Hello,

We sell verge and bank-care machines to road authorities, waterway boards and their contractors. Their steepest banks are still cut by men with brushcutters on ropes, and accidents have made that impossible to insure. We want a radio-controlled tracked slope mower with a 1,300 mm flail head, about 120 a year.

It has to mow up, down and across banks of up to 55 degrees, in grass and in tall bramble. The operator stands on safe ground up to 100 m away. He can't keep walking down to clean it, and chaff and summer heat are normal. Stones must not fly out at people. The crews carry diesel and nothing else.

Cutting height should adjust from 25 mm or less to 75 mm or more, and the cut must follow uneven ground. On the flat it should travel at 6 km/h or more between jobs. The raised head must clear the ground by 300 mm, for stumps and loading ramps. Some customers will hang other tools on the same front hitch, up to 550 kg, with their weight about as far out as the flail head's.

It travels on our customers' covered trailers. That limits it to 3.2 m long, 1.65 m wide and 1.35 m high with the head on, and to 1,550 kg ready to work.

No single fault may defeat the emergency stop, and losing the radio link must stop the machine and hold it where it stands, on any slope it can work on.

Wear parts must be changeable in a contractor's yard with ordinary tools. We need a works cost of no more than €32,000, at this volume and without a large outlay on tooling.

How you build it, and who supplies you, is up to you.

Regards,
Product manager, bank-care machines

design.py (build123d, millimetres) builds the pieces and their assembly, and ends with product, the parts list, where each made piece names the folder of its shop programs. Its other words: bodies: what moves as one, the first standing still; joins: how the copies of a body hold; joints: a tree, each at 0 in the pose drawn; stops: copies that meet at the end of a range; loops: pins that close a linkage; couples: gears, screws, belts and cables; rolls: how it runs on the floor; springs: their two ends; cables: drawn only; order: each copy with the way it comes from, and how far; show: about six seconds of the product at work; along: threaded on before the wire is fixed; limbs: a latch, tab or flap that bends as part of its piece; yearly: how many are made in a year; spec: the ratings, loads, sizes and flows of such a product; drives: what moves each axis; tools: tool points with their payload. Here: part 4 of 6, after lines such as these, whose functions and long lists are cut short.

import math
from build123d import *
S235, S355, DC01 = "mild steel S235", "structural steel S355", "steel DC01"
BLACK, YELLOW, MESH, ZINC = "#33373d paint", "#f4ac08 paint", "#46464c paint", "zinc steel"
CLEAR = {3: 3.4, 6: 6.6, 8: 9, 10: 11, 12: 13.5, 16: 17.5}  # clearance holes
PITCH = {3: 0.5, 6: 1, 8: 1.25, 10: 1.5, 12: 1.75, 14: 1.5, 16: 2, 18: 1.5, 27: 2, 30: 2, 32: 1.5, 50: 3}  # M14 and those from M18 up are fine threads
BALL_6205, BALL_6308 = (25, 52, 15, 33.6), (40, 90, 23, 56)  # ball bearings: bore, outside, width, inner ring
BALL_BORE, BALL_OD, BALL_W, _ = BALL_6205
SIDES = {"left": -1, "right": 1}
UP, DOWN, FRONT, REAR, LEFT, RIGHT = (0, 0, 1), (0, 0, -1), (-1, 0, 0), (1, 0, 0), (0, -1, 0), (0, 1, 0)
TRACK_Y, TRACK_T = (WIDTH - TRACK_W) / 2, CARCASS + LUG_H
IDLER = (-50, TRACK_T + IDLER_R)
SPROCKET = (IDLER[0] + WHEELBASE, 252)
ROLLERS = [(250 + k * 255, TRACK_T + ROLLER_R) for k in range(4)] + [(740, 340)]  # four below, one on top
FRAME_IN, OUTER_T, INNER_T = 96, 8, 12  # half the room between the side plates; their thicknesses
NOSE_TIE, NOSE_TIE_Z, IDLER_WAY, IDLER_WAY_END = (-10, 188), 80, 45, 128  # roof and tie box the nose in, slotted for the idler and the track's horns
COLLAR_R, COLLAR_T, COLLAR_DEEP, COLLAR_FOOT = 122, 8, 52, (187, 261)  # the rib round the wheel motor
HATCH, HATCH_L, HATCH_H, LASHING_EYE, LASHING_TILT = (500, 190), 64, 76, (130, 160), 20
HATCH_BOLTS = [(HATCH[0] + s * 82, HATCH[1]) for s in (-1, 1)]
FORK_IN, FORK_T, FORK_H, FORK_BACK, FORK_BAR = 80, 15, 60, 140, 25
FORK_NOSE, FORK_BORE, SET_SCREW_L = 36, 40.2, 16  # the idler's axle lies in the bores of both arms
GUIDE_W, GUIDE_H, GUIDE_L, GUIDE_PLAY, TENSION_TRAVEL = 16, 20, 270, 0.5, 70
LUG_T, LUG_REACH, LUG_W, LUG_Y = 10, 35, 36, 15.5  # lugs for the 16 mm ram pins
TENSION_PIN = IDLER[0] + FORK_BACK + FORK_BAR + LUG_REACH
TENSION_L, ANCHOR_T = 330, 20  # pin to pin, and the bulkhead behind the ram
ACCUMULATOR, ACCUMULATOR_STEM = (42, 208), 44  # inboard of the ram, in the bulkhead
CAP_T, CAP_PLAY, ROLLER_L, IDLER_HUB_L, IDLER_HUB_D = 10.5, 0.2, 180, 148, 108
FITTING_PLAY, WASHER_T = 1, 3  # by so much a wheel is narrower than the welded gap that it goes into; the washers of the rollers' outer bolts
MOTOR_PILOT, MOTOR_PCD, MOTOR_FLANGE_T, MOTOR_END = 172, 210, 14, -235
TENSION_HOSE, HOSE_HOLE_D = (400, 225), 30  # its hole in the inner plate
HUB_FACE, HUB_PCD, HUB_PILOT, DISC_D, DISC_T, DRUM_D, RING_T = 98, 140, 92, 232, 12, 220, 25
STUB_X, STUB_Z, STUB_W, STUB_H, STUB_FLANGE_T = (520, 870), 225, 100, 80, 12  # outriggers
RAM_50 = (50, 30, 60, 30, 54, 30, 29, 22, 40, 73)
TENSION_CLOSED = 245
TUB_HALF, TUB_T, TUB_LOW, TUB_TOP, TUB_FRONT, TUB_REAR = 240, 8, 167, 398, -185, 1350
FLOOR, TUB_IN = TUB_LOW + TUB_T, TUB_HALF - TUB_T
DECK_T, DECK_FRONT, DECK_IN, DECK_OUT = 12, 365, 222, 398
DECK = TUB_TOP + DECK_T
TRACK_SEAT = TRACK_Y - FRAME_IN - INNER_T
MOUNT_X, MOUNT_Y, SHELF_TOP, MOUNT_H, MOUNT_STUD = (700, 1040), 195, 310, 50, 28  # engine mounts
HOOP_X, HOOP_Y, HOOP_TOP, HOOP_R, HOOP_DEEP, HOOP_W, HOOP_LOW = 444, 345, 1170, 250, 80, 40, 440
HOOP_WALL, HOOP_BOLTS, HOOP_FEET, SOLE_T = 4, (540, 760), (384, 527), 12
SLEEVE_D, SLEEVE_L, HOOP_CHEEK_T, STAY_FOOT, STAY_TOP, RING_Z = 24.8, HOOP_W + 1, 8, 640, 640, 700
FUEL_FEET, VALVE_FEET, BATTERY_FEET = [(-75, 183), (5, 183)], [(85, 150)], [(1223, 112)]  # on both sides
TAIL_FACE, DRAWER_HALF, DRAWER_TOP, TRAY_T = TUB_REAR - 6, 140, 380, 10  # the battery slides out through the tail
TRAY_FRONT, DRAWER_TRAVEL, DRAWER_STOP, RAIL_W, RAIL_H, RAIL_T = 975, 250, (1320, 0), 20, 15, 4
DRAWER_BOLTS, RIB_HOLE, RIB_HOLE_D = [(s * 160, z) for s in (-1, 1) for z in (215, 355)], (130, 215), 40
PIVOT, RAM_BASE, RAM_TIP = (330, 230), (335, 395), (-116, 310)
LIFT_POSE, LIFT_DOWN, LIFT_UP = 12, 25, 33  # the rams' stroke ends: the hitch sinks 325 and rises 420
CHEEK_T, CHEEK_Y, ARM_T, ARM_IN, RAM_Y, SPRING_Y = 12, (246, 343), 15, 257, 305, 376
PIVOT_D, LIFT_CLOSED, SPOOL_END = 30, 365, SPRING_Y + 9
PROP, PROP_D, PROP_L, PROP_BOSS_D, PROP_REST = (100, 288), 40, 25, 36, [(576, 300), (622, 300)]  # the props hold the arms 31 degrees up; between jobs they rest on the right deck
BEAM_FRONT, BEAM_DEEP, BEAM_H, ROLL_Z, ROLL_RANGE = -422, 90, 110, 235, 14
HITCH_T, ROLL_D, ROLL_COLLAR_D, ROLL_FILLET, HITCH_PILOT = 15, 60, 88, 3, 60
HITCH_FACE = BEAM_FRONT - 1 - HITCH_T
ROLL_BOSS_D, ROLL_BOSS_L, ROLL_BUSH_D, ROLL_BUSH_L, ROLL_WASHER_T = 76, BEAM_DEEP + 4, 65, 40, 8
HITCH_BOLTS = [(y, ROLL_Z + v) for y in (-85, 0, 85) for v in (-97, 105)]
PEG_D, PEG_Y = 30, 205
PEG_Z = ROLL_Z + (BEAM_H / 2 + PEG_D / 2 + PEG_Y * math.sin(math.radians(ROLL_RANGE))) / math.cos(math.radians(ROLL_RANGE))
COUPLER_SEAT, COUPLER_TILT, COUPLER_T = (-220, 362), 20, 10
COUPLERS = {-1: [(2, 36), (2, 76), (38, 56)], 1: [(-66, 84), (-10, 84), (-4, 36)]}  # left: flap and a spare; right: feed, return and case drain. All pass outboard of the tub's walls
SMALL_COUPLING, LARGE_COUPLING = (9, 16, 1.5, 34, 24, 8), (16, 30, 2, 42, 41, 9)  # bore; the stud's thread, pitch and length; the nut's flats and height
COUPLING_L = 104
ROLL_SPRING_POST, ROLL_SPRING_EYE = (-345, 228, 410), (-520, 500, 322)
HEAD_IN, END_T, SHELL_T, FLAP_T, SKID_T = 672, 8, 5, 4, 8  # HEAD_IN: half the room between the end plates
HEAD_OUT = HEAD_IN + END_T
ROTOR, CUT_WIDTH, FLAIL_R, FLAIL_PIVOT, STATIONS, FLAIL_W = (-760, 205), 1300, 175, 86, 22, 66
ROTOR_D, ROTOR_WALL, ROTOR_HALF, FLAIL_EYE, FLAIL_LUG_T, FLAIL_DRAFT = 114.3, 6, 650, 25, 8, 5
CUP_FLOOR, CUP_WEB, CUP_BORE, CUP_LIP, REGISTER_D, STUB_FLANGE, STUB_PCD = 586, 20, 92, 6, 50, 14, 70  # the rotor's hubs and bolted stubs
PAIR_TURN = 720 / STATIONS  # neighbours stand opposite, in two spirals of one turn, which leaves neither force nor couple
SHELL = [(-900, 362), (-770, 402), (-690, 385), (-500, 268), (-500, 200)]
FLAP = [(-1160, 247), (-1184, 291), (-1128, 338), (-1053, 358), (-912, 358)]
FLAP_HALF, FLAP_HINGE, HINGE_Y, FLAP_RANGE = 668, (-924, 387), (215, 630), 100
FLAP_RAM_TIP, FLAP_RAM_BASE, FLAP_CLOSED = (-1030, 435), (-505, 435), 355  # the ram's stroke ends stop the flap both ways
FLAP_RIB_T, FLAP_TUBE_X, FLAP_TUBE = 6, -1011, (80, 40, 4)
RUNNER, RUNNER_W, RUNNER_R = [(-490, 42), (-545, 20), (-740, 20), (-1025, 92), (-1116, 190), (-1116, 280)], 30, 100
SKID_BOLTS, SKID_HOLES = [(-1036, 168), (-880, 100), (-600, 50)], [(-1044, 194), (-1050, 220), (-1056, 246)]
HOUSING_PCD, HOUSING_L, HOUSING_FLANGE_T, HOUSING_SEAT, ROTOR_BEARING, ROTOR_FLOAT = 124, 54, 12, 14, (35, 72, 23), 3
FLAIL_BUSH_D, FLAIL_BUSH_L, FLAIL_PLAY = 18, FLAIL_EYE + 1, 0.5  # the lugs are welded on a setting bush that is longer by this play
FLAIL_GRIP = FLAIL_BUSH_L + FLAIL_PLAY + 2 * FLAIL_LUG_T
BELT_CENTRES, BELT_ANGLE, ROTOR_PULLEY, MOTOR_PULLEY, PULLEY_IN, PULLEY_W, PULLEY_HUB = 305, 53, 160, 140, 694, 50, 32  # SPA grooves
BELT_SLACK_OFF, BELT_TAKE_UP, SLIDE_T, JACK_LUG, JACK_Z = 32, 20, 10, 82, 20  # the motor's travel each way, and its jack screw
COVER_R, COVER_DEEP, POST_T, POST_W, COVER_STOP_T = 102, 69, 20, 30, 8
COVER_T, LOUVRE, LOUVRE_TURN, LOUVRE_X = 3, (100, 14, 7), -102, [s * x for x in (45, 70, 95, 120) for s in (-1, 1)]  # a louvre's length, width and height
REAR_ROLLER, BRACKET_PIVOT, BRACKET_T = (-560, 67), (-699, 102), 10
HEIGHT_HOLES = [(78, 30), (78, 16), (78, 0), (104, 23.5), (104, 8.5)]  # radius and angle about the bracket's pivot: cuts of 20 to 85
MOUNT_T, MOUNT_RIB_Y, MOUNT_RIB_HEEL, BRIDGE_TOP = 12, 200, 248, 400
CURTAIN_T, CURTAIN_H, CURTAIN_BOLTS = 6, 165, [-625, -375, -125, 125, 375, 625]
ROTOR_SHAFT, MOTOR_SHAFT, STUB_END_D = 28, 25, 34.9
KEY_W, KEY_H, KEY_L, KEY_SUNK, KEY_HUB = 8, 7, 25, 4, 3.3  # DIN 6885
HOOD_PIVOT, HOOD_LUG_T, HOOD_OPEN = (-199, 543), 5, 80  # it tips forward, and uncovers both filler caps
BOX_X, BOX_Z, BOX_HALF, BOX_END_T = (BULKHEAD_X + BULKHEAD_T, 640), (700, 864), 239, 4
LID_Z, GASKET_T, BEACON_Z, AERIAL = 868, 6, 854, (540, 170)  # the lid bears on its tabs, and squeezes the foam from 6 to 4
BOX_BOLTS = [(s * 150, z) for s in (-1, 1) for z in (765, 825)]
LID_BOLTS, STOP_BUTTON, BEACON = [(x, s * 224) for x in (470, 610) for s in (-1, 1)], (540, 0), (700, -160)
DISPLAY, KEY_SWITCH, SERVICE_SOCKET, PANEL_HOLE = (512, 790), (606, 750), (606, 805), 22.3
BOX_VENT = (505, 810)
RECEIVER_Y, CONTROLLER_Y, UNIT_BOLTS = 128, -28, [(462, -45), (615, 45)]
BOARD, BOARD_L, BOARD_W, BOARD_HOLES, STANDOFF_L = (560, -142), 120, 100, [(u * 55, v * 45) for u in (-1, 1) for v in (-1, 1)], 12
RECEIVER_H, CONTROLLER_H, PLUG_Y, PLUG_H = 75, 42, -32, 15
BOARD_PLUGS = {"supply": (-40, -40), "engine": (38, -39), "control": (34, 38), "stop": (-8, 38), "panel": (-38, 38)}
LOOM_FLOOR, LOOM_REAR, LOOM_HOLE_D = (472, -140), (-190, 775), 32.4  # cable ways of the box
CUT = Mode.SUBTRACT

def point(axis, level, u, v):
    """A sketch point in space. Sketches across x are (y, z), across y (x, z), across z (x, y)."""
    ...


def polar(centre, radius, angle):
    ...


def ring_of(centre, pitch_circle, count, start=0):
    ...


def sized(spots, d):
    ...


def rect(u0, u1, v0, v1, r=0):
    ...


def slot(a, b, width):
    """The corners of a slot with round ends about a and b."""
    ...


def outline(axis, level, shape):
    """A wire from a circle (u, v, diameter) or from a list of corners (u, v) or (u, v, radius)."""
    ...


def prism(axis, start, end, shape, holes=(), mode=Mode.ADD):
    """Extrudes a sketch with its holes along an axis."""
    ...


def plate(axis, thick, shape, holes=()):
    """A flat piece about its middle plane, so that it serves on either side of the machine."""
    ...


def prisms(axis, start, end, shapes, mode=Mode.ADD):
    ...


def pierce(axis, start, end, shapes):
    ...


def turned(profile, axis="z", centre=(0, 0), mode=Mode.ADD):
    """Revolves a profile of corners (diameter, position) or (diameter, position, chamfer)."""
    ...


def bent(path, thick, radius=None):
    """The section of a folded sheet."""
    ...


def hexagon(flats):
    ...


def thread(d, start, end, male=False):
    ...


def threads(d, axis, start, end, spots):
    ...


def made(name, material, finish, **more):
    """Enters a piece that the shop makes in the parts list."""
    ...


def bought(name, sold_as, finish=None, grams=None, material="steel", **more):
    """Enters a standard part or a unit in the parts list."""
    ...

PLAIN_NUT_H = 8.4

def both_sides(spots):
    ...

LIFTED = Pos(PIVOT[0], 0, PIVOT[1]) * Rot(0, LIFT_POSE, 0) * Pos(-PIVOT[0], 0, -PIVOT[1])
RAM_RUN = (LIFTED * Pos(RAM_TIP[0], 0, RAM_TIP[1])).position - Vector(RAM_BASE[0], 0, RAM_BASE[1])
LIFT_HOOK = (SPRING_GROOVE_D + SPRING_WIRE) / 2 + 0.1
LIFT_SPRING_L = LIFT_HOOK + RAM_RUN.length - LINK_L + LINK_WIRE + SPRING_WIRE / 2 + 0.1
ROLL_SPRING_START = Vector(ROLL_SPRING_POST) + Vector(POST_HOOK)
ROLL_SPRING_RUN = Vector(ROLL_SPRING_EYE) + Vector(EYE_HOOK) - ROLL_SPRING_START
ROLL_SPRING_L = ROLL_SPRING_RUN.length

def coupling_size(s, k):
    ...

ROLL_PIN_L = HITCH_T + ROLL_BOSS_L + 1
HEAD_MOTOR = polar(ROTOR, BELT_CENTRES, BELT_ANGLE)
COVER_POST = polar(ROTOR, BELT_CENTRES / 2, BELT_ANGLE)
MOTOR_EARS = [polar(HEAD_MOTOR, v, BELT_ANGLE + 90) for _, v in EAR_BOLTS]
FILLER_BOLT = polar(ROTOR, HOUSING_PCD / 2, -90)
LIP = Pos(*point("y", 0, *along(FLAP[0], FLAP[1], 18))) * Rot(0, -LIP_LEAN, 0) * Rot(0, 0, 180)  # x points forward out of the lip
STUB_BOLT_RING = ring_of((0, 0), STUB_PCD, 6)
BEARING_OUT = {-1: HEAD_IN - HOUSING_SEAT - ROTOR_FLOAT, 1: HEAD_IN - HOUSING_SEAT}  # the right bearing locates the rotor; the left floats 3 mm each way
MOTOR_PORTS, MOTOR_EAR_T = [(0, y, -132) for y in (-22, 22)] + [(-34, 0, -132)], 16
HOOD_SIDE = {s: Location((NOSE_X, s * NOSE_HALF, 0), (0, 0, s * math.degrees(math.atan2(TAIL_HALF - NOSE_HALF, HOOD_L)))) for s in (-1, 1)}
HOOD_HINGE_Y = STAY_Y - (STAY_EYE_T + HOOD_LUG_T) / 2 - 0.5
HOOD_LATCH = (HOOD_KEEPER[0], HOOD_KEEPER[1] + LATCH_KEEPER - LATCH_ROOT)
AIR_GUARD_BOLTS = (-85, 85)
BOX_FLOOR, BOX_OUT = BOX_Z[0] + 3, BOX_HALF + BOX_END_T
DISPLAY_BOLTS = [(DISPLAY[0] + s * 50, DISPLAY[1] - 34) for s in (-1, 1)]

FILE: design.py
@made("Box tray", S235, BLACK)
def make_box_tray():
    (x0, x1), (z0, z1) = BOX_X, BOX_Z
    units = [(x, y + v, CLEAR[6]) for y in (RECEIVER_Y, CONTROLLER_Y) for x, v in UNIT_BOLTS]
    with BuildPart() as tray:
        plate("y", 2 * BOX_HALF, bent([(x1, z1), (x1, z0), (x0, z0)], 3))
        pierce("x", x1 - 3, x1, [(y, 808, CLEAR[8]) for y in AIR_GUARD_BOLTS] + [(*LOOM_REAR, LOOM_HOLE_D)])
        pierce("z", z0, BOX_FLOOR, units + [(BOARD[0] + u, BOARD[1] + v, 4.2) for u, v in BOARD_HOLES] + [(*LOOM_FLOOR, LOOM_HOLE_D)])
    return tray.part


@made("Box front", S235, BLACK)
def make_box_front():
    with BuildPart() as front:
        prism("x", 0, 3, rect(-BOX_HALF, BOX_HALF, BOX_FLOOR, BOX_Z[1]), sized(BOX_BOLTS, CLEAR[8]))
    return front.part


def box_end(holes):
    (x0, x1), (z0, z1) = BOX_X, BOX_Z
    with BuildPart() as end:
        plate("y", BOX_END_T, [(x0, z0), (x1, z0, 7), (x1, z1), (x0, z1)], holes)
    return end.part


@made("Box end", S235, BLACK)
def make_box_end():
    return box_end([(*BOX_VENT, PANEL_HOLE)])


@made("Control panel", S235, BLACK)
def make_control_panel():
    x, z = DISPLAY
    return box_end([rect(x - 51, x + 51, z - 21, z + 41, 3), *sized(DISPLAY_BOLTS, CLEAR[6]), *sized((KEY_SWITCH, SERVICE_SOCKET), PANEL_HOLE)])

@made("Box lid", DC01, YELLOW)
def make_box_lid():
    h, top = BOX_OUT + 6, LID_Z + 2
    with BuildPart() as lid:
        prism("x", BOX_X[0] + 0.5, BOX_X[1] + 2, bent([(-h, top - 20), (-h, top), (h, top), (h, top - 20)], 2))
        pierce("z", LID_Z, top, sized(LID_BOLTS, CLEAR[6]) + sized((STOP_BUTTON, AERIAL), PANEL_HOLE))
    return lid.part


@made("Lid gasket", "foam", "black rubber")
def make_lid_gasket():
    """Closed-cell foam, widened round the tabs that the lid is screwed to."""
    x0, x1 = BOX_X
    tabs = [rect(x - 15.5, x + 15.5, *sorted(math.copysign(v, y) for v in (BOX_HALF - 27.5, BOX_HALF + 0.5))) for x, y in LID_BOLTS]
    with BuildPart() as gasket:
        prism("z", -GASKET_T, 0, rect(x0 + 0.5, x1 + 2, -BOX_OUT - 1.5, BOX_OUT + 1.5), [rect(x0 + 12, x1 - 10, 35 - BOX_HALF, BOX_HALF - 35, 5), *tabs])
    return gasket.part


@made("Beacon arm", S235, BLACK)
def make_beacon_arm():
    reach = BEACON[0] - BOX_X[1]
    with BuildPart() as arm:
        prism("z", -12, 0, [(-reach, -25), (22, -22, 20), (22, 22, 20), (-reach, 25)], [(0, 0, 12)])
    return arm.part


BEACON_LAMP = "amber flashing beacon 12 V 21 W on a flexible stalk, M12 stud"


@bought("Beacon stalk", BEACON_LAMP, "black rubber", 450, "PA6", threads=[thread(12, (0, 0, 0), (0, 0, -14), male=True)])
def make_beacon_stalk():
    bellows = [c for k in range(5) for c in ((34 + 4 * k, 122 + 14 * k), (48 + 4 * k, 129 + 14 * k))]
    with BuildPart() as stalk:
        turned([(0, -14), (12, -14, 1), (12, 0), (26, 0), (26, 90), (38, 90), (38, 118), *bellows, (60, 192), (116, 198), (116, 208), (0, 208)])
    return stalk.part


@bought("Beacon lens", BEACON_LAMP, "#ff6a10 plastic", 180, "PC")
def make_beacon_lens():
    with BuildPart() as lens:
        for r, mode in ((57, Mode.ADD), (54, CUT)):
            revolve(Face(outline("y", 0, [(0, 208), (r, 208), (r - 3, 276 + r, r - 8), (0, 276 + r)])), Axis.Z, mode=mode)
    return lens.part


def sealed_unit(high, ribs):
    """A sealed case with two ears, and a multipin plug on top."""
    (x0, _), (x1, _) = UNIT_BOLTS
    with BuildPart() as case:
        prism("z", 0, 6, rect(x0 - 11, x1 + 11, -58, 58, 8), sized(UNIT_BOLTS, CLEAR[6]))
        prism("z", 0, high, rect(x0 + 13, x1 - 13, -52, 68, 8))
        prisms("z", high, high + 4, [rect(x, x + 3, 0, 55) for x in range(x0 + 25, x1 - 22, ribs)])
        prism("z", high, high + PLUG_H, rect(505, 572, PLUG_Y - 12, PLUG_Y + 12, 4))
    return case.part


@bought("Receiver", "radio remote control receiver 434 MHz, 12 V, CAN, two safety relays and an input for the backup control cable, IP65, aerial socket", "#55565a plastic", 900, "PA6-GF30")
def make_receiver():
    return sealed_unit(RECEIVER_H, 12)


@bought("Controller", "mobile hydraulics controller 12 V, CAN, 16 PWM outputs of 3 A with freewheel diodes in three banks of 10 A, tilt sensor, IP67", "aluminium", 800, "aluminium")
def make_controller():
    return sealed_unit(CONTROLLER_H, 8)


@bought("Display", "CAN display 12 V with LCD and four buttons, IP67", "#55565a plastic", 260, "ABS with brass inserts", threads=threads(6, "y", 0, -10, [(x - DISPLAY[0], z - DISPLAY[1]) for x, z in DISPLAY_BOLTS]))
def make_display():
    with BuildPart() as display:
        prism("y", -14, 0, rect(-60, 60, -46, 48, 9))
        prism("y", 0, 24, rect(-50, 50, -20, 40, 3))
        pierce("y", -14, -12, [rect(-44, 44, -8, 36, 2)])
        prisms("y", -17, -14, [(x, -28, 14) for x in (-36, -12, 12, 36)])
        pierce("y", -11, 0, [(x - DISPLAY[0], z - DISPLAY[1], 6) for x, z in DISPLAY_BOLTS])
    return display.part


def panel_part(name, sold_as, finish, grams):
    return bought(name, sold_as, finish, grams, "PA6", threads=[{"male": True, "d": 22, "pitch": 1.5, "from": [0, 0, 0], "to": [0, 0, -16]}])


PANEL_BODY = [(0, -40), (19, -40), (19, -16), (22, -16), (22, 0)]


@panel_part("Stop button", "latching mushroom stop button, 22 mm, two NC contacts 12 V 10 A, IP67", "#d2261c plastic", 70)
def make_stop_button():
    with BuildPart() as button:
        turned(PANEL_BODY + [(29.5, 0), (29.5, 11), (22, 11), (22, 20), (40, 20, 1), (40, 36, 4), (0, 39)])
    return button.part


@panel_part("Key switch", "panel key switch 22 mm, off, run and start, 12 V", "chrome", 90)
def make_key_switch():
    with BuildPart() as switch:
        turned(PANEL_BODY + [(30, 0), (30, 9, 2), (0, 9)])
        plate("y", 4, [(-4, 8), (4, 8), (4, 15), (12, 18, 2), (12, 38, 8), (-12, 38, 8), (-12, 18, 2), (-4, 15)])
    return switch.part


@panel_part("Service socket", "sealed panel socket 22 mm with cap, for the backup control cable", "black plastic", 30)
def make_service_socket():
    with BuildPart() as socket:
        turned(PANEL_BODY + [(32, 0), (32, 14, 2), (20, 14), (20, 11), (0, 11)])
    return socket.part


@panel_part("Vent plug", "membrane vent plug M22 x 1.5 with gasket, IP67", "black plastic", 12)
def make_vent_plug():
    with BuildPart() as plug:
        turned([(0, 3), (12, 3), (12, -16), (22, -16, 1), (22, 0), (30, 0), (30, 9, 2), (0, 9)])
    return plug.part


@panel_part("Aerial", "puck aerial 434 MHz, 22 mm stud with gasket, IP67", "black plastic", 60)
def make_aerial():
    """It stands outside the steel box."""
    with BuildPart() as puck:
        turned(PANEL_BODY + [(48, 0), (46, 14, 4), (0, 14)])
    return puck.part


@bought("Cable gland", "split cable gland M32 x 1.5 with multiple seal insert and strain relief, IP66", "black plastic", 22, "PA6", threads=[thread(32, (0, 0, 0), (0, 0, -11), male=True)])
def make_cable_gland():
    """The insert, which fills the bore round the cables, is left out."""
    with BuildPart() as gland:
        turned([(26, -11), (32, -11, 0.8), (32, 0), (34, 0), (34, 22, 2), (26, 22)])
        prisms("z", 0, 5, [hexagon(36)])
        prisms("z", 8, 17, [hexagon(36)])
        pierce("z", 0, 22, [(0, 0, 26)])
    return gland.part


@bought("Gland nut", "lock nut M32 x 1.5 for a cable gland", "black plastic", 6, "PA6", threads=[thread(32, (0, 0, 0), (0, 0, 7))])
def make_gland_nut():
    with BuildPart() as nut:
        prism("z", 0, 7, hexagon(41), [(0, 0, 32)])
    return nut.part


@bought("Ring nut", "panel nut M22 x 1.5", "black plastic", 4, "PA6", threads=[{"male": False, "d": 22, "pitch": 1.5, "from": [0, 0, 0], "to": [0, 0, 6]}])
def make_ring_nut():
    with BuildPart() as nut:
        prism("z", 0, 6, hexagon(27), [(0, 0, 22)])
    return nut.part


@made("Relay board", "FR4", "green")
def make_relay_board():
    x, y = BOARD_PLUGS["supply"]
    pegs = [(x + s * 6.17, y - 3) for s in (-1, 1)]  # of the Mega-Fit header
    with BuildPart() as board:
        prism("z", 0, 1.6, rect(-BOARD_L / 2, BOARD_L / 2, -BOARD_W / 2, BOARD_W / 2), sized(BOARD_HOLES, 3.2) + sized(pegs, 3))
    return board.part


@bought("Standoff", f"STANDOFF M3x{STANDOFF_L}")
def make_standoff():
    with BuildPart() as post:
        prism("z", 0, STANDOFF_L, (0, 0, 4.2), [(0, 0, 3)])
    return post.part


@bought("Board screw", "ISO7045 M3x6")
def make_board_screw():
    with BuildPart() as screw:
        turned([(0, -6), (3, -6, 0.35), (3, 0), (5.6, 0), (5.6, 1.1), (3.2, 2.4), (0, 2.4)])
    return screw.part


TRAY = FLOOR + TRAY_T
BATTERY_X, BATTERY_L, BATTERY_HALF, BATTERY_TOP = BATTERY_FEET[0][0], 242, 87.5, TRAY + 175
STRAP_W, STRAP_T, STRAP_IN, STRAP_HALF = 40, 3, BATTERY_HALF + 0.5, 123
TERMINALS, POLE_D, POLE_H, CLAMP_REACH = [(BATTERY_X + s * 95, -55) for s in (-1, 1)], 18, 15, 22  # plus at the front


@bought("Battery", "sealed AGM starter battery 12 V 60 Ah, 242 x 175 x 190", "black plastic", 15500, "PP")
def make_battery():
    with BuildPart() as battery:
        prism("x", BATTERY_X - BATTERY_L / 2, BATTERY_X + BATTERY_L / 2, rect(-BATTERY_HALF, BATTERY_HALF, TRAY, BATTERY_TOP, 5))
        prisms("z", BATTERY_TOP, BATTERY_TOP + POLE_H, sized(TERMINALS, POLE_D))
    return battery.part


def pole_clamp(wide):
    with BuildPart() as clamp:
        prism("z", 1, POLE_H, rect(-wide / 2, wide / 2, -CLAMP_REACH, 15, 6), [(0, 0, POLE_D)])
    return clamp.part


@bought("Plus clamp", "battery terminal clamp, plus, with cover and a 20 A fuse for a second lead", "red plastic", 110, "brass")
def make_plus_clamp():
    return pole_clamp(44)


@bought("Minus clamp", "battery terminal clamp, minus, with cover", "black plastic", 80, "brass")
def make_minus_clamp():
    return pole_clamp(30)


@made("Battery tray", S355, BLACK)
def make_battery_tray():
    """It slides on the tub's floor, and its long nose stays under the rails. A bolt in the floor runs in its slot, and stops it with the battery clear of the tail."""
    x = DRAWER_STOP[0]
    with BuildPart() as tray:
        prism("z", 0, TRAY_T, [(TRAY_FRONT, -DRAWER_HALF, 20), (TAIL_FACE, -DRAWER_HALF), (TAIL_FACE, DRAWER_HALF), (TRAY_FRONT, DRAWER_HALF, 20)],
              [*sized(both_sides(BATTERY_FEET), 8), slot((x - DRAWER_TRAVEL, 0), (x + 2, 0), 10), *sized(both_sides([(1030, 62)]), 70)])
    return tray.part


@made("Drawer rail", S235, BLACK)
def make_drawer_rail():
    """An angle that holds the tray's edge down."""
    with BuildPart() as rail:
        plate("x", TAIL_FACE - 20 - TRAY_FRONT, [(0, 0), (RAIL_W, 0), (RAIL_W, RAIL_T), (RAIL_T, RAIL_T), (RAIL_T, RAIL_H), (0, RAIL_H)])
    return rail.part


@bought("Drawer handle", "steel bow handle for welding, 12 round, 120 between its legs, 50 high", BLACK, 170, S235)
def make_drawer_handle():
    with BuildPart() as handle:
        with BuildLine(Plane.XZ) as path:
            FilletPolyline((-60, 0), (-60, 44), (60, 44), (60, 0), radius=18)
        with BuildSketch():
            with Locations((-60, 0)):
                Circle(6)
        sweep(path=path.wire())
    return handle.part


@made("Tail hatch", S235, BLACK)
def make_tail_hatch():
    with BuildPart() as hatch:
        prism("x", TAIL_FACE, TUB_REAR, rect(-DRAWER_HALF - 36, DRAWER_HALF + 36, FLOOR + 2, DRAWER_TOP + 10, 8), sized(DRAWER_BOLTS, CLEAR[8]))
    return hatch.part


@made("Battery strap", S235, BLACK)
def make_battery_strap():
    h, foot, top = STRAP_IN + STRAP_T, TRAY + STRAP_T, BATTERY_TOP + STRAP_T
    with BuildPart() as strap:
        plate("x", STRAP_W, bent([(-STRAP_HALF, foot), (-h, foot), (-h, top), (h, top), (h, foot), (STRAP_HALF, foot)], STRAP_T))
        pierce("z", TRAY, foot, [(0, y, CLEAR[8]) for _, y in both_sides(BATTERY_FEET)])
    return strap.part


# ---------------------------------------------------------------- Where the copies stand, and the order in which they go on

copies, bodies, role = {}, {"frame": []}, {"latches": {}}
joins, joints, loops, springs = [], [], [], []


def facing(spot, axis, x_dir=None):
    """The place at a spot whose z runs along an axis."""
    return Location(Plane(Vector(spot), x_dir=x_dir or (RIGHT if abs(Vector(axis).normalized().X) > 0.99 else Vector(REAR) - Vector(axis) * Vector(axis).X), z_dir=axis))


def placed(piece, shape):
    return [place * shape for place in copies[piece]]


class Bench:
    """The steps that build one group, in that group's own coordinates."""

    def __init__(self, body="frame", at=Location()):
        self.body, self.at, self.steps = body, at, []

    def on(self, body=None, at=Location()):
        """The same steps, for copies of another body or in other coordinates."""
        other = Bench(body or self.body, self.at * at)
        other.steps = self.steps
        return other

    def spot(self, p):
        return [round(v, 3) for v in (self.at * Location(Vector(p))).position]

    def way(self, v):
        return [round(b - a, 5) for a, b in zip(self.at.position, (self.at * Location(Vector(v))).position)]

    def copy(self, piece, place, body=None):
        copies.setdefault(piece, []).append(self.at * (place if isinstance(place, Location) else Location(Vector(place))))
        name = f"{piece}-{len(copies[piece])}"
        bodies.setdefault(body or self.body, []).append(name)
        return name

    def step(self, names, way, travel=None, **more):
        """way: where the copies come from, or a list of straight moves from their place outward."""
        move = {"path": [self.way(v) for v in way]} if isinstance(way, list) else {"from": self.way(way), "travel": travel or 600} if way else {}
        self.steps.append({"put": names, **move, **more})

    def put(self, piece, places, way=None, body=None, travel=None, **joined):
        """One copy, or a list of copies in one step. joined: the copies that each is welded, pressed or glued to."""
        names = [self.copy(piece, p, body) for p in (places if isinstance(places, list) else [places])]
        joins.extend([n, other, kind] for kind, others in joined.items() for other in ([others] if isinstance(others, str) else others) for n in names)
        self.step(names, way, travel)
        return names if isinstance(places, list) else names[0]

    def unit(self, parts, place, way, travel=None):
        """The parts (piece, body) of one bought unit."""
        names = [self.copy(piece, place, body) for piece, body in parts]
        self.step(names, way, travel)
        return names

    def take(self, group, name, way=None, travel=None):
        self.steps.append({"group": name, "steps": group.steps})
        self.step(["@" + name], way, travel)

    def bearing(self, place, shell, shell_body, way, kind="Bearing"):
        inner, outer = self.unit([(f"{kind} inner ring", None), (f"{kind} outer ring", shell_body)], place, way)
        joins.append([outer, shell, "press"])

    def bolts(self, d, length, spots, out, kind="Bolt", via=()):
        """Bolts whose heads bear at the spots and face out. via: the further moves by which they reach a tight place."""
        name = f"{kind} M{d}x{length}"
        if kind == "Bolt":
            bought(name, f"hex flange bolt M{d} x {length}, class 8.8, zinc plated, DIN 6921, with locking patch", ZINC, round(0.0062 * d * d * (length + 2.3 * d), 1), "steel, class 8.8",
                   threads=[thread(d, (0, 0, -PITCH[d]), (0, 0, -length), male=True)])
        else:
            bought(name, f"{'ISO4017' if kind == 'Hex bolt' else 'ISO4762'} M{d}x{length}")
        return self.put(name, [facing(s, out) for s in spots], [Vector(out) * (length + 2), *via] if via else out, travel=length + 2)

    def nuts(self, d, spots, out, kind="Flange nut", via=()):
        if kind == "Flange nut":
            bought(f"{kind} M{d}", f"serrated flange nut M{d}, class 8, zinc plated, DIN 6923", ZINC, round(0.015 * d ** 3, 1), "steel, class 8", threads=[thread(d, (0, 0, 0), (0, 0, d))])
        else:
            bought(f"{kind} M{d}", f"ISO7040 M{d}")
        return self.put(f"{kind} M{d}", [facing(s, out) for s in spots], list(via) or out, travel=2 * d + 4)

    def grommet(self, hole, panel, spot, out):
        """In a hole whose far mouth is at the spot."""
        name = f"Grommet {hole}x{panel}"
        bought(name, f"rubber grommet for a {hole} mm hole, {hole} x {hole - 8}, {panel} mm panel", "black rubber", round(0.012 * hole * (panel + 10), 1), "rubber NBR", flexible=True)
        self.put(name, facing(spot, out), out, travel=panel + 8)

    def through(self, d, length, spots, out, grip, kind="Bolt", nut="Flange nut", via=(), bolts_via=()):
        """Bolts with their nuts, a grip apart. via: the nuts' way."""
        self.bolts(d, length, spots, out, kind, bolts_via)
        self.nuts(d, [Vector(s) - Vector(out) * grip for s in spots], tuple(-Vector(out)), nut, via)

    def joint(self, name, on, at, axis, kind="hinge", moves=None, **more):
        joints.append({"name": name, "type": kind, "on": on, "moves": moves or name, "at": self.spot(at), "axis": self.way(axis), **more})


def pin_ram(bench, spot, out, body=None):
    """A 16 mm pin through two lugs, with its circlip."""
    spot, out, half = Vector(spot), Vector(out), LUG_Y + LUG_T / 2
    bench.put("Ram pin", facing(spot + out * half, out), tuple(out), body, travel=50)
    bench.put("Circlip", facing(spot - out * (half + 0.55), -out), tuple(-out), body, travel=10)


def build_wheel(bench, shell, body, centre, room, cap="Dust cap", kind="Bearing", wide=BALL_W):
    """Two bearings and two dust caps in a shell. room: half the gap that the wheel goes into."""
    (x, z), half = centre, room - FITTING_PLAY / 2
    for s in (-1, 1):
        bench.bearing(facing((x, s * (half - CAP_T - wide), z), (0, s, 0)), shell, body, (0, s, 0), kind)
        bench.put(cap, facing((x, s * (half - CAP_T), z), (0, s, 0)), (0, s, 0))


def build_track_unit(side, s):
    at, out, inward = Pos(0, s * TRACK_Y, 0), (0, s, 0), (0, -s, 0)
    slide, idler, sprocket = (f"{side} {n}" for n in ("tensioner", "idler", "sprocket"))
    unit = Bench(at=at)
    inner = unit.put("Track inner plate", (0, -s * (FRAME_IN + INNER_T / 2), 0))
    guides = lambda w: [(IDLER[0] - 45, w * (FRAME_IN - GUIDE_W / 2), IDLER[1] + v * (FORK_H / 2 + GUIDE_PLAY + GUIDE_H / 2)) for v in (-1, 1)]
    unit.put("Fork guide", guides(-s), out, weld=inner)
    anchor = TENSION_PIN + TENSION_L + LUG_REACH
    wall = unit.put("Track bulkhead", Location((anchor + ANCHOR_T / 2, 0, 0), (0, 0, 90 + 90 * s)), out, weld=inner)
    unit.put("Ram lug", [facing((anchor, y, IDLER[1]), FRONT, UP) for y in (-LUG_Y, LUG_Y)], FRONT, weld=wall)
    cheek = Bench(at=at)
    outer = cheek.put("Track outer plate", (0, s * (FRAME_IN + OUTER_T / 2), 0))
    cheek.put("Fork guide", guides(s), inward, weld=outer)
    cheek.put("Lashing eye", facing((LASHING_EYE[0], s * (FRAME_IN + OUTER_T), LASHING_EYE[1]), out, point("y", 0, *polar((0, 0), 1, -LASHING_TILT))), out, weld=outer)
    unit.take(cheek, f"{side} outer plate", out)
    joins.append([wall, outer, "weld"])
    roof = unit.put("Track roof", (0, 0, 0), [(300, 0, 60), (0, 0, 300)], weld=[inner, outer])
    unit.put("Nose tie", (0, 0, NOSE_TIE_Z), DOWN, weld=[inner, outer])
    unit.put("Motor collar", (0, -s * (FRAME_IN - COLLAR_DEEP / 2), 0), REAR, weld=[inner, roof])
    unit.put("Accumulator", facing((anchor + ANCHOR_T, -s * ACCUMULATOR[0], ACCUMULATOR[1]), REAR), [(ACCUMULATOR_STEM + 2, 0, 0), (0, 0, -300)])

    fork = Bench(slide, at)
    bar = fork.put("Fork bar", (IDLER[0] + FORK_BACK, 0, IDLER[1]))
    for w in (-1, 1):
        role[side, "fork"] = fork.put("Fork arm", facing((IDLER[0], w * FORK_IN, IDLER[1]), (0, w, 0)), (0, w, 0), weld=bar)
    fork.put("Ram lug", [facing((TENSION_PIN - LUG_REACH, y, IDLER[1]), REAR, UP) for y in (-LUG_Y, LUG_Y)], REAR, weld=bar)
    wheel = Bench(slide, at)
    hub = wheel.put("Idler hub", facing((IDLER[0], 0, IDLER[1]), out), body=idler)
    role[side, "idler"] = wheel.put("Idler disc", facing((IDLER[0], 0, IDLER[1]), out), out, idler, weld=hub)
    build_wheel(wheel, hub, idler, IDLER, FORK_IN, "Idler cap", "Idler bearing", BALL_6308[2])
    fork.take(wheel, idler, FRONT)
    fork.put("Idler axle", facing((IDLER[0], 0, IDLER[1]), RIGHT), out)
    socket = IDLER[0] - BALL_6308[0] / 2 - SET_SCREW_L
    fork.put("Set screw", [facing((socket, w * (FORK_IN + FORK_T / 2), IDLER[1]), FRONT) for w in (-1, 1)], FRONT, travel=SET_SCREW_L + 2)
    base = Location((TENSION_PIN + TENSION_L, 0, IDLER[1]), (0, 0, 180))
    role[side, "tension ram"] = [fork.copy("Tension ram barrel", base, "frame"), fork.copy("Tension ram rod", base * Pos(TENSION_L - TENSION_CLOSED, 0, 0))]
    fork.step(role[side, "tension ram"], REAR)
    pin_ram(fork, (TENSION_PIN, 0, IDLER[1]), out)
    unit.take(fork, f"{side} fork", FRONT, 700)
    pin_ram(unit, (TENSION_PIN + TENSION_L, 0, IDLER[1]), out)
    unit.grommet(HOSE_HOLE_D, INNER_T, (TENSION_HOSE[0], -s * FRAME_IN, TENSION_HOSE[1]), inward)
    unit.put("Track hatch", (HATCH[0], s * (FRAME_IN + OUTER_T + 1.5), HATCH[1]), out)
    unit.bolts(6, 12, [(x, s * (FRAME_IN + OUTER_T + 3), z) for x, z in HATCH_BOLTS], out)
    unit.joint(slide, "frame", (IDLER[0], 0, IDLER[1]), REAR, "slide", range=[0, TENSION_TRAVEL])  # 15 more lie ahead, for a stretched track
    unit.joint(idler, slide, (IDLER[0], 0, IDLER[1]), LEFT)

    centre = facing((SPROCKET[0], 0, SPROCKET[1]), out)
    drum = Bench(sprocket, at)
    tube = drum.put("Sprocket drum", centre)
    role[side, "sprocket"] = drum.put("Sprocket ring", centre, inward, weld=tube)
    drum.put("Sprocket disc", centre, out, weld=tube)
    unit.take(drum, sprocket, REAR)
    role[side, "motor"] = unit.unit([("Wheel motor", None), ("Wheel motor hub", sprocket)], centre, inward)
    unit.bolts(12, 30, [(x, -s * (FRAME_IN + INNER_T + MOTOR_FLANGE_T), z) for x, z in ring_of(SPROCKET, MOTOR_PCD, 8, 22.5)], inward, "Cap screw")
    unit.on(sprocket).bolts(16, 30, [(centre * Pos(u, v, HUB_FACE + DISC_T)).position for u, v in ring_of((0, 0), HUB_PCD, 5, 18)], out)
    unit.joint(sprocket, "frame", (SPROCKET[0], 0, SPROCKET[1]), LEFT)

    for k, (x, z) in enumerate(ROLLERS):
        name, roller, way = f"{side} roller {k + 1}", Bench(at=at * Pos(0, -s * FITTING_PLAY / 2, 0)), UP if z > IDLER[1] else DOWN
        role[side, "roller", k] = roller.put("Roller", facing((x, 0, z), RIGHT), body=name)
        roller.put("Roller axle", facing((x, 0, z), RIGHT), RIGHT)
        build_wheel(roller, role[side, "roller", k], name, (x, z), FRAME_IN)
        unit.take(roller, name, way)
        unit.put("Axle shim", facing((x, s * FRAME_IN, z), inward), way)
        unit.joint(name, "frame", (x, 0, z), LEFT)
    unit.put("Large washer", [facing((x, s * (FRAME_IN + OUTER_T), z), out) for x, z in ROLLERS], out)
    unit.bolts(12, 30, [(x, s * (FRAME_IN + OUTER_T + WASHER_T), z) for x, z in ROLLERS], out)
    unit.bolts(12, 30, [(x, -s * (FRAME_IN + INNER_T), z) for x, z in ROLLERS], inward)
    return unit


def build_chassis():
    weldment = Bench()
    tub = weldment.put("Tub", (0, 0, 0))
    weldment.put("Tub rib", [(x, 0, 0) for x in STUB_X], UP, weld=tub)
    middle = (TRAY_FRONT + TAIL_FACE - 20) / 2
    weldment.put("Drawer rail", [facing((middle, s * (DRAWER_HALF + 1 + RAIL_T), FLOOR + RAIL_H), DOWN, (s, 0, 0)) for s in (-1, 1)], UP, weld=tub)
    weldment.put("Tub tail", (TAIL_FACE - 5, 0, 0), UP, weld=tub)
    wall = weldment.put("Front wall", (0, 0, 0), UP, weld=tub)
    weldment.put("Hood pivot", [(HOOD_PIVOT[0], s * (HOOD_HINGE_Y - HOOD_LUG_T - 0.5), HOOD_PIVOT[1]) for s in (-1, 1)], FRONT, weld=wall)
    for s in (-1, 1):
        out, over = (0, s, 0), (90 - 90 * s, 0, 0)
        weldment.put("Engine shelf", [Location((x, s * MOUNT_Y, SHELF_TOP - 6), over) for x in MOUNT_X], UP, weld=tub)
        stubs = weldment.put("Outrigger", [Location((x, s * TUB_HALF, STUB_Z), over) for x in STUB_X], out, weld=tub)
        cheeks = [weldment.put("Lift cheek", (0, s * y, 0), FRONT, weld=[stubs[0]] + [tub] * (y == CHEEK_Y[0])) for y in CHEEK_Y]
        for x, stub in zip(STUB_X, stubs):
            seat = Bench()
            flange = seat.put("Outrigger flange", (x, s * (TRACK_SEAT - STUB_FLANGE_T / 2), STUB_Z))
            seat.put("Track dowel", facing((x, s * (TRACK_SEAT - STUB_FLANGE_T), STUB_Z), out), (0, -s, 0), weld=flange)
            weldment.take(seat, f"{flange} with dowel", out)
            joins.append([flange, stub, "weld"])
        deck = weldment.put("Deck", Location((0, 0, DECK - DECK_T / 2), over), UP, weld=[tub, cheeks[1]])
        weldment.put("Latch post", HOOD_SIDE[s] * Pos(HOOD_LATCH[0], -s * 4, 0), UP, weld=deck)
        weldment.put("Prop boss", facing((PROP[0], s * TUB_IN, PROP[1]), out), out, weld=tub)
    return weldment


def fit_hoop(shop):
    outside = HOOP_Y + SLEEVE_L / 2 + HOOP_CHEEK_T
    for s in (-1, 1):
        foot = Bench()
        sole = foot.put("Hoop sole", Location((0, s * HOOP_Y, DECK + SOLE_T / 2), (90 - 90 * s, 0, 0)))
        _, outer = foot.put("Hoop cheek", [(HOOP_X, s * (HOOP_Y + w * (SLEEVE_L + HOOP_CHEEK_T) / 2), 0) for w in (-1, 1)], UP, weld=sole)
        foot.put("Hoop stay", (0, s * (outside + HOOP_CHEEK_T / 2), 0), UP, weld=[sole, outer])
        foot.put("Lifting ring", facing((HOOP_X, s * outside, RING_Z), (0, s, 0)), (0, s, 0), weld=outer)
        shop.take(foot, f"hoop foot {s + 2}", UP)
        shop.bolts(12, 25, [(x, s * HOOP_Y, DECK + SOLE_T) for x in HOOP_FEET], UP)
    hoop = Bench()
    tube = hoop.put("Hoop", (HOOP_X, 0, 0))
    for s in (-1, 1):
        hoop.put("Hoop sleeve", [facing((HOOP_X, s * HOOP_Y, z), RIGHT) for z in HOOP_BOLTS], (0, s, 0), weld=tube)
    shop.take(hoop, "hoop", UP, 800)
    for s in (-1, 1):
        shop.through(16, 80, [(HOOP_X, s * outside, z) for z in HOOP_BOLTS], (0, s, 0), SLEEVE_L + 2 * HOOP_CHEEK_T, "Hex bolt", "Lock nut", [(0, -s * 26, 0), (100, 0, 0), (0, 0, 700)])


def coupler_place(s):
    """On the arm's ramp: y up the bracket, z forward along the couplings."""
    (dx, dz), (x, z) = polar((0, 0), 1, 180 - COUPLER_TILT), COUPLER_SEAT
    return facing((x, s * (ARM_IN + ARM_T / 2), z), (dx, 0, dz), LEFT)


def fit_lift(shop):
    arms = Bench("lift", LIFTED)
    beam = role["beam"] = arms.put("Lift beam", (0, 0, 0))
    back = arms.put("Beam back", (BEAM_FRONT + BEAM_DEEP - 6, 0, ROLL_Z), REAR, weld=beam)
    nose = HITCH_FACE + HITCH_T + 0.5
    roll_boss = arms.put("Roll boss", facing((nose, 0, ROLL_Z), REAR), FRONT, weld=[beam, back])
    role["spring post"] = arms.put("Spring post", (ROLL_SPRING_POST[0], 0, 0), UP, weld=beam)
    bosses, middle = {}, sum(CHEEK_Y) / 2
    for s in (-1, 1):
        out = (0, s, 0)
        arm = arms.put("Lift arm", (0, s * (ARM_IN + ARM_T / 2), 0), out, weld=[beam, back])
        bosses[s] = arms.put("Arm boss", facing((PIVOT[0], s * middle, PIVOT[1]), out), out, weld=arm)
        arms.put("Ram stud", facing((RAM_TIP[0], s * (ARM_IN + ARM_T), RAM_TIP[1]), out), out, weld=arm)
        arms.put("Rotor coupler bracket" if s > 0 else "Coupler bracket", coupler_place(s), UP, weld=arm)
    for s in (-1, 1):
        arms.put("Roll bush", facing((nose + ROLL_BOSS_L / 2 + s * (ROLL_BOSS_L / 2 - ROLL_FILLET - ROLL_BUSH_L), 0, ROLL_Z), (s, 0, 0)), (s, 0, 0), press=roll_boss)
        for w in (-1, 1):
            arms.put("Lift bush", facing((PIVOT[0], s * middle + w * 11, PIVOT[1]), (0, w, 0)), (0, w, 0), travel=40, press=bosses[s])
        for k, (u, v) in enumerate(COUPLERS[s]):
            size, forward = coupling_size(s, k), coupler_place(s).z_axis.direction
            coupling, nut, end = ("Rotor coupling", "Rotor bulkhead nut", "Rotor hose end") if size == LARGE_COUPLING else ("Quick coupling", "Bulkhead nut", "Hose end")
            arms.put(coupling, coupler_place(s) * Pos(u, v, COUPLER_T / 2), tuple(forward), travel=size[3] + 4)
            arms.put(nut, coupler_place(s) * Pos(u, v, -COUPLER_T / 2 - size[5]), tuple(-forward), travel=size[3] - COUPLER_T + 2)
            end = "Blanking cap" if (s, k) == (-1, 2) else end  # the spare has no hoses
            arms.put(end, coupler_place(s) * Pos(u, v, COUPLER_T / 2 + COUPLING_L), tuple(forward), travel=20)
            arms.put(end, coupler_place(s) * Pos(u, v, COUPLER_T / 2 - size[3]) * Rot(180, 0, 0), tuple(-forward), travel=20)
    shop.take(arms, "lift frame", FRONT, 900)
    shop.joint("lift", "frame", (PIVOT[0], 0, PIVOT[1]), RIGHT, range=[-LIFT_DOWN - LIFT_POSE, LIFT_UP - LIFT_POSE])

    lift, way = shop.on("lift", LIFTED), RAM_RUN.normalized()
    for side, s in SIDES.items():
        out, inward, barrel, rod = (0, s, 0), (0, -s, 0), f"{side} ram barrel", f"{side} ram rod"
        shop.put("Lift pin", facing((PIVOT[0], s * TUB_HALF, PIVOT[1]), out), out, travel=130)
        base = Vector(RAM_BASE[0], s * RAM_Y, RAM_BASE[1])
        ram = role[side, "ram place"] = Location(Plane(base, x_dir=way, z_dir=Vector(RIGHT).cross(way)))
        role[side, "lift ram"] = [shop.copy("Lift ram barrel", ram, barrel), shop.copy("Lift ram rod", ram * Pos(RAM_RUN.length - LIFT_CLOSED, 0, 0), rod)]
        shop.steps.append({"put": role[side, "lift ram"], "turn": {"at": list(base + RAM_RUN), "axis": list(LEFT), "angle": 30}, "from": list(out), "travel": 200})
        for piece, toward in (("Inner spacer", inward), ("Outer spacer", out)):
            shop.put(piece, facing(base + Vector(toward) * (RAM_50[5] / 2 + 0.25), toward), UP)
        shop.put("Ram base pin", facing((RAM_BASE[0], s * TUB_HALF, RAM_BASE[1]), out), out, travel=170)
        shop.bolts(12, 25, [(x, s * TUB_IN, z) for x, z in (PIVOT, RAM_BASE)], inward)
        spool = RAM_Y + RAM_50[5] / 2 + 1
        waist = lift.put("Spring spool", facing((RAM_TIP[0], s * spool, RAM_TIP[1]), out), out)
        lift.bolts(12, 80, [(RAM_TIP[0], s * SPOOL_END, RAM_TIP[1])], out)
        hook = Vector(RAM_BASE[0], s * SPRING_Y, RAM_BASE[1])
        link = shop.copy("Chain link", Location(Plane(hook + RAM_RUN, x_dir=way, z_dir=Vector(RIGHT).cross(way))), "lift")  # it swings on the spool, in line with the spring
        joins.append([link, waist, "linked"])
        shop.step([link], None, in_place="opened")
        start = hook - way * LIFT_HOOK
        spring = shop.put("Lift spring", facing(start, tuple(way), way.cross(Vector(RIGHT))), UP)  # hooked on at the top of the lift, where it pulls 25 N
        springs.append({"copy": spring, "from": ["frame", list(start)], "to": ["lift", list(start + way * LIFT_SPRING_L)]})
        shop.joint(barrel, "frame", base, RIGHT)
        shop.joint(rod, barrel, base, way, "slide")
        loops.append({"between": [rod, "lift"], "at": list(base + RAM_RUN), "axis": list(RIGHT)})


def build_rotor():
    """The lugs are welded first and the tube is straightened."""
    rotor = Bench("rotor", LIFTED * facing((ROTOR[0], 0, ROTOR[1]), RIGHT))
    tube = rotor.put("Head tube", (0, 0, 0))
    stations = [Rot(0, 0, k // 2 * PAIR_TURN + k % 2 * 180) * Pos(0, 0, (k / (STATIONS - 1) - 0.5) * (CUT_WIDTH - FLAIL_W)) for k in range(STATIONS)]
    for at in stations:
        rotor.on(at=at).put("Flail lug", [(0, 0, s * (FLAIL_GRIP - FLAIL_LUG_T) / 2) for s in (-1, 1)], REAR, travel=150, weld=tube)
    floors = {s: facing((0, 0, s * CUP_FLOOR), (0, 0, s)) for s in (-1, 1)}
    for s, floor in floors.items():
        rotor.put("Rotor hub", floor, (0, 0, s), weld=tube)
    stubs = {}
    for piece, s in (("Idle stub", -1), ("Drive stub", 1)):
        stubs[s] = rotor.put(piece, floors[s], (0, 0, s))
        rotor.on(at=floors[s]).bolts(10, 35, [(u, v, STUB_FLANGE) for u, v in STUB_BOLT_RING], UP, "Cap screw")
    for k, at in enumerate(stations):
        station, name = rotor.on(at=at), f"flail {k + 1}"
        hammer = Bench("rotor", station.at)
        hammer.put("Flail", (FLAIL_PIVOT, 0, 0), body=name)
        hammer.put("Flail bush", (FLAIL_PIVOT, 0, -FLAIL_BUSH_L / 2), UP)
        station.take(hammer, name, REAR, 150)
        s = (-1 if k < STATIONS / 2 else 1) * (1 if 0 < k < STATIONS - 1 else -1)  # the two end bolts draw out toward the middle, away from the end plates
        station.put("Flail bolt", facing((FLAIL_PIVOT, 0, s * FLAIL_GRIP / 2), (0, 0, s)), (0, 0, s), travel=62)
        station.nuts(12, [(FLAIL_PIVOT, 0, -s * FLAIL_GRIP / 2)], (0, 0, -s), "Lock nut")
        station.joint(name, "rotor", (FLAIL_PIVOT, 0, 0), UP, slack=True, holds_by="load")
    for s, stub in stubs.items():
        end, out, inward = Bench("head", rotor.at), (0, 0, s), (0, 0, -s)
        housing = end.put("Bearing housing", facing((0, 0, s * HEAD_IN), inward))
        inner, _ = end.unit([("Rotor bearing inner ring", "rotor"), ("Rotor bearing outer ring", None)], facing((0, 0, s * BEARING_OUT[s]), inward), inward)
        if s > 0:
            end.put("Housing circlip", facing((0, 0, BEARING_OUT[s] - ROTOR_BEARING[2] - 0.05), inward), inward, travel=30)
        end.put("Shaft seal", facing((0, 0, s * (HEAD_IN - HOUSING_L + 9)), inward), inward, press=housing)  # its lip points away from the bearing, and lets old grease out
        joins.append([inner, stub, "press"])
        rotor.take(end, f"rotor bearing {s + 2}", out)
        rotor.put("Rotor circlip", facing((0, 0, s * (BEARING_OUT[s] + 0.05)), out), out, travel=70)
        if s > 0:
            rotor.put("Pulley seal", facing((0, 0, HEAD_IN - 0.5), inward), out, "head", press=housing)
    return rotor


def build_rear_roller():
    roller = Bench("rear roller", LIFTED)
    (x, z), seat = REAR_ROLLER, HEAD_IN - BRACKET_T - 6 - 2 * BALL_W
    tube = role["rear roller"] = roller.put("Head tube", facing((x, 0, z), RIGHT))
    hubs = {s: roller.put("Roller hub", facing((x, s * seat, z), (0, s, 0)), (0, s, 0), weld=tube) for s in (-1, 1)}
    for s, hub in hubs.items():
        out, end = (0, s, 0), Bench("head", LIFTED)
        bracket = end.put("Roller bracket", (0, s * (HEAD_IN - BRACKET_T / 2), 0))
        end.put("Roller stub", facing((x, s * seat, z), out), (0, -s, 0), weld=bracket)
        for k in (1, 0):
            end.bearing(facing((x, s * (seat + k * BALL_W), z), out), hub, "rear roller", (0, -s, 0))
        roller.take(end, f"roller bracket {s + 2}", out)
    return roller


def hang_curtain(bench, at, lip_t):
    """at: x points out of the lip, on the line of the bolts."""
    lip = bench.on(at=at)
    lip.put("Curtain", (0, 0, 0), [(8, 0, 0), (0, 0, -250)])
    lip.put("Curtain strip", (CURTAIN_T, 0, 0), [(8, 0, 0), (0, 0, -250)])
    lip.through(8, 25, [(CURTAIN_T + 4, y, 0) for y in CURTAIN_BOLTS], REAR, CURTAIN_T + 4 + lip_t, nut="Lock nut", bolts_via=[(0, 0, -250)])

def fit_pulley(head, piece, body, centre, bore):
    """Gives the bench at the pulley's washer, on which its bolt bears."""
    hub = head.on(body, facing((centre[0], PULLEY_IN, centre[1]), RIGHT))
    hub.put("Key", (bore / 2 - 0.01 - KEY_SUNK, 0, PULLEY_HUB / 2), REAR, travel=20)
    role[piece] = hub.put(piece, (0, 0, 0), UP)
    hub.put("Pulley washer", (0, 0, PULLEY_HUB), UP)
    return hub.on(at=Pos(0, 0, PULLEY_HUB + 6))


def build_head():
    head = Bench("head", LIFTED)
    shell = head.put("Head shell", (0, 0, 0))
    inner = head.put("Inner shell", (0, 0, 0), DOWN, weld=shell)  # both long seams run the whole width
    left = head.put("Left end plate", (0, -HEAD_IN - END_T / 2, 0), LEFT, weld=[shell, inner])
    right = head.put("Right end plate", (0, HEAD_IN + END_T / 2, 0), RIGHT, weld=[shell, inner])
    head.put("End rib", (0, -HEAD_OUT - 20, 0), LEFT, weld=left)
    head.put("Belt fender", (0, 0, 0), RIGHT, weld=right)
    up_belt = tuple(point("y", 0, *polar((0, 0), 1, BELT_ANGLE)))
    case = head.on(at=facing((COVER_POST[0], HEAD_OUT, COVER_POST[1]), RIGHT, up_belt))
    case.put("Cover post", (0, 0, 0), UP, weld=right)
    case.put("Cover stop", [(u * 110, v * (COVER_R - 3.5 - COVER_STOP_T / 2), 0) for u in (-1, 1) for v in (-1, 1)], UP, weld=right)
    ribs = head.put("Mount rib", [(0, s * MOUNT_RIB_Y, 0) for s in (-1, 1)], UP, weld=shell)
    mount = head.put("Head mount", (HITCH_FACE, 0, 0), REAR, weld=ribs)
    bridge = head.put("Mount bridge", (0, 0, 0), UP, weld=ribs + [mount])
    for s, rib in zip((-1, 1), ribs):
        head.put("Rib cap", (0, s * MOUNT_RIB_Y, 0), UP, weld=rib)
    head.put("Ram lug", [(FLAP_RAM_BASE[0], y, BRIDGE_TOP) for y in (-LUG_Y, LUG_Y)], UP, weld=bridge)
    hinges = [(s, s * y) for y in HINGE_Y for s in (-1, 1)]
    head.put("Hinge lug", [(0, y + s * 5.25, 0) for s, y in hinges], UP, weld=shell)
    head.put("Spring eye", (0, ROLL_SPRING_EYE[1], 0), UP, weld=shell)
    hang_curtain(head, Pos(SHELL[-1][0], 0, 225), SHELL_T)

    head.take(build_rotor(), "rotor", DOWN)  # with the left housing pushed in by its float
    head.put("Slot filler", (0, HEAD_IN + END_T / 2, 0), RIGHT)
    head.bolts(10, 20, [(FILLER_BOLT[0], HEAD_OUT, FILLER_BOLT[1])], RIGHT)
    head.take(build_rear_roller(), "rear roller", DOWN)
    for s in (-1, 1):
        out = (0, s, 0)
        head.bolts(10, 20, [(x, s * HEAD_OUT, z) for x, z in ring_of(ROTOR, HOUSING_PCD, 4, 45) + [BRACKET_PIVOT, polar(BRACKET_PIVOT, *HEIGHT_HOLES[0])]], out)
        skid = Bench("head", LIFTED)
        side = skid.put("Skid", (0, s * (HEAD_OUT + SKID_T / 2), 0))
        skid.put("Skid runner", (0, s * (HEAD_OUT + RUNNER_W / 2), 0), out, weld=side)
        head.take(skid, f"skid {s + 2}", out)
        head.bolts(8, 15, [(x, s * (HEAD_OUT + SKID_T), z) for x, z in SKID_BOLTS], out)

    head.put("Grease nipple", facing((ROTOR[0], -HEAD_OUT, ROTOR[1]), LEFT), LEFT, travel=10)  # its grease passes through the left bearing

    slide = Bench("head", case.at * Pos(BELT_CENTRES / 2, 0, 0))
    slide.put("Jack lug", (-JACK_LUG, 0, JACK_Z), UP, weld=slide.put("Motor slide", (0, 0, 0)))
    slide.bolts(10, 100, [(-JACK_LUG, 0, JACK_Z)], REAR, "Hex bolt")
    for k in (1, 0):
        slide.put("Nut M10", facing(((POST_T - BELT_CENTRES) / 2 + k * PLAIN_NUT_H, 0, JACK_Z), REAR), FRONT, travel=60)
    case.take(slide, "motor slide", [(45, 0, 0), (0, 0, 200)])
    seat = (HEAD_MOTOR[0], HEAD_IN, HEAD_MOTOR[1])
    role["motor place"] = facing(seat, RIGHT, up_belt)
    role["head motor"] = [head.copy("Head motor", role["motor place"]), head.copy("Head motor shaft", facing(seat, RIGHT), "head motor")]
    head.step(role["head motor"], [(0, -70, 0), (0, 0, 300)])
    head.bolts(10, 35, [(x, HEAD_IN - MOTOR_EAR_T, z) for x, z in MOTOR_EARS], LEFT, "Cap screw", via=[(0, -130, 0), (0, 0, 300)])
    fit_pulley(head, "Rotor pulley", "rotor", ROTOR, ROTOR_SHAFT).put("Greasing bolt", (0, 0, 0), UP, travel=22)
    fit_pulley(head, "Motor pulley", "head motor", HEAD_MOTOR, MOTOR_SHAFT).bolts(10, 20, [(0, 0, 0)], UP)
    role["head belt"] = head.copy("Head belt", (0, PULLEY_IN, 0))
    head.step([role["head belt"]], None, in_place="wound")  # laid on with the motor slid 32 mm toward the rotor
    cover = Bench("head", case.at)
    face = cover.put("Cover face", (0, 0, 0))
    for turn in (0, 180):
        cover.put("Cover rim", Rot(0, 0, turn), DOWN, weld=face)
    head.take(cover, "belt cover", RIGHT)
    head.bolts(10, 20, [(COVER_POST[0], HEAD_OUT + COVER_DEEP + COVER_T, COVER_POST[1])], RIGHT)

    flap = Bench("flap", LIFTED)
    sheet = flap.put("Flap", (0, 0, 0))
    tube = flap.put("Flap tube", (FLAP_TUBE_X, 0, FLAP[-1][1] - FLAP_T - FLAP_TUBE[1] / 2), (1, 0, -1), weld=sheet)
    flap.put("Flap rib", [(0, s * HINGE_Y[0], 0) for s in (-1, 1)], (1, 0, -1), weld=[sheet, tube])
    flap.put("Flap cheek", [(0, s * (FLAP_HALF - FLAP_RIB_T / 2), 0) for s in (-1, 1)], (1, 0, -1), weld=sheet)
    flap.put("Flap lug", [(0, y - s * 5.25, 0) for s, y in hinges], UP, weld=sheet)
    foot = flap.put("Horn foot", (0, 0, FLAP[-1][1]), UP, weld=sheet)
    flap.put("Flap horn", [(0, y, 0) for y in (-LUG_Y, LUG_Y)], UP, weld=foot)
    hang_curtain(flap, LIP, FLAP_T)
    head.take(flap, "flap", FRONT)
    for s, y in hinges:
        head.through(12, 40, [(FLAP_HINGE[0], y + s * 10.25, FLAP_HINGE[1])], (0, s, 0), 20.75, "Hex bolt", "Lock nut")
    base, tip = (point("y", 0, *p) for p in (FLAP_RAM_BASE, FLAP_RAM_TIP))
    ram = role["flap ram place"] = Location(base, (0, 0, 180))
    role["flap ram"] = [head.copy("Flap ram barrel", ram, "flap ram barrel"), head.copy("Flap ram rod", ram * Pos((tip - base).length - FLAP_CLOSED, 0, 0), "flap ram rod")]
    head.step(role["flap ram"], UP)
    pin_ram(head, base, LEFT)
    pin_ram(head, tip, LEFT, "flap")

    hitch = Bench("head", LIFTED)
    tool_plate = hitch.put("Hitch plate", (HITCH_FACE, 0, 0))
    hitch.put("Roll pin", facing((HITCH_FACE, 0, ROLL_Z), REAR), REAR, weld=tool_plate)
    role["pegs"] = hitch.put("Roll peg", [facing((HITCH_FACE, s * PEG_Y, PEG_Z), REAR) for s in (-1, 1)], REAR, weld=tool_plate)
    role["hitch"] = tool_plate
    return head, hitch


def fit_head(shop):
    head, hitch = build_head()
    on_head = shop.on("head", LIFTED)
    on_head.take(hitch, "hitch", FRONT)
    end = HITCH_FACE + ROLL_PIN_L
    on_head.put("Roll washer", facing((end, 0, ROLL_Z), REAR), [(10, 0, 0), (0, 0, -300)])
    on_head.bolts(16, 30, [(end + ROLL_WASHER_T, 0, ROLL_Z)], REAR)
    on_head.take(head, "head", FRONT, 900)
    for v in (-1, 1):
        on_head.bolts(12, 30, [(HITCH_FACE + HITCH_T, y, z) for y, z in HITCH_BOLTS if (z - ROLL_Z) * v > 0], REAR, via=[(0, 0, v * 300)])
    start, way = ROLL_SPRING_START, ROLL_SPRING_RUN.normalized()
    spring = on_head.put("Roll spring", facing(start, tuple(way), way.cross(Vector(UP))), UP, "lift")
    springs.append({"copy": spring, "from": ["lift", on_head.spot(start)], "to": ["head", on_head.spot(start + way * ROLL_SPRING_L)]})

    on_head.joint("head roll", "lift", (BEAM_FRONT, 0, ROLL_Z), REAR, moves="head", range=[-ROLL_RANGE, ROLL_RANGE], holds_by="load")  # the ground rolls it against the spring
    for name, (x, z) in (("rotor", ROTOR), ("head motor", HEAD_MOTOR), ("rear roller", REAR_ROLLER)):
        on_head.joint(name, "head", (x, 0, z), RIGHT)
    on_head.joint("flap", "head", (FLAP_HINGE[0], 0, FLAP_HINGE[1]), RIGHT, range=[0, FLAP_RANGE])
    base, tip = (point("y", 0, *p) for p in (FLAP_RAM_BASE, FLAP_RAM_TIP))
    on_head.joint("flap ram barrel", "head", base, RIGHT)
    on_head.joint("flap ram rod", "flap ram barrel", base, FRONT, "slide")
    loops.append({"between": ["flap ram rod", "flap"], "at": on_head.spot(tip), "axis": list(RIGHT)})
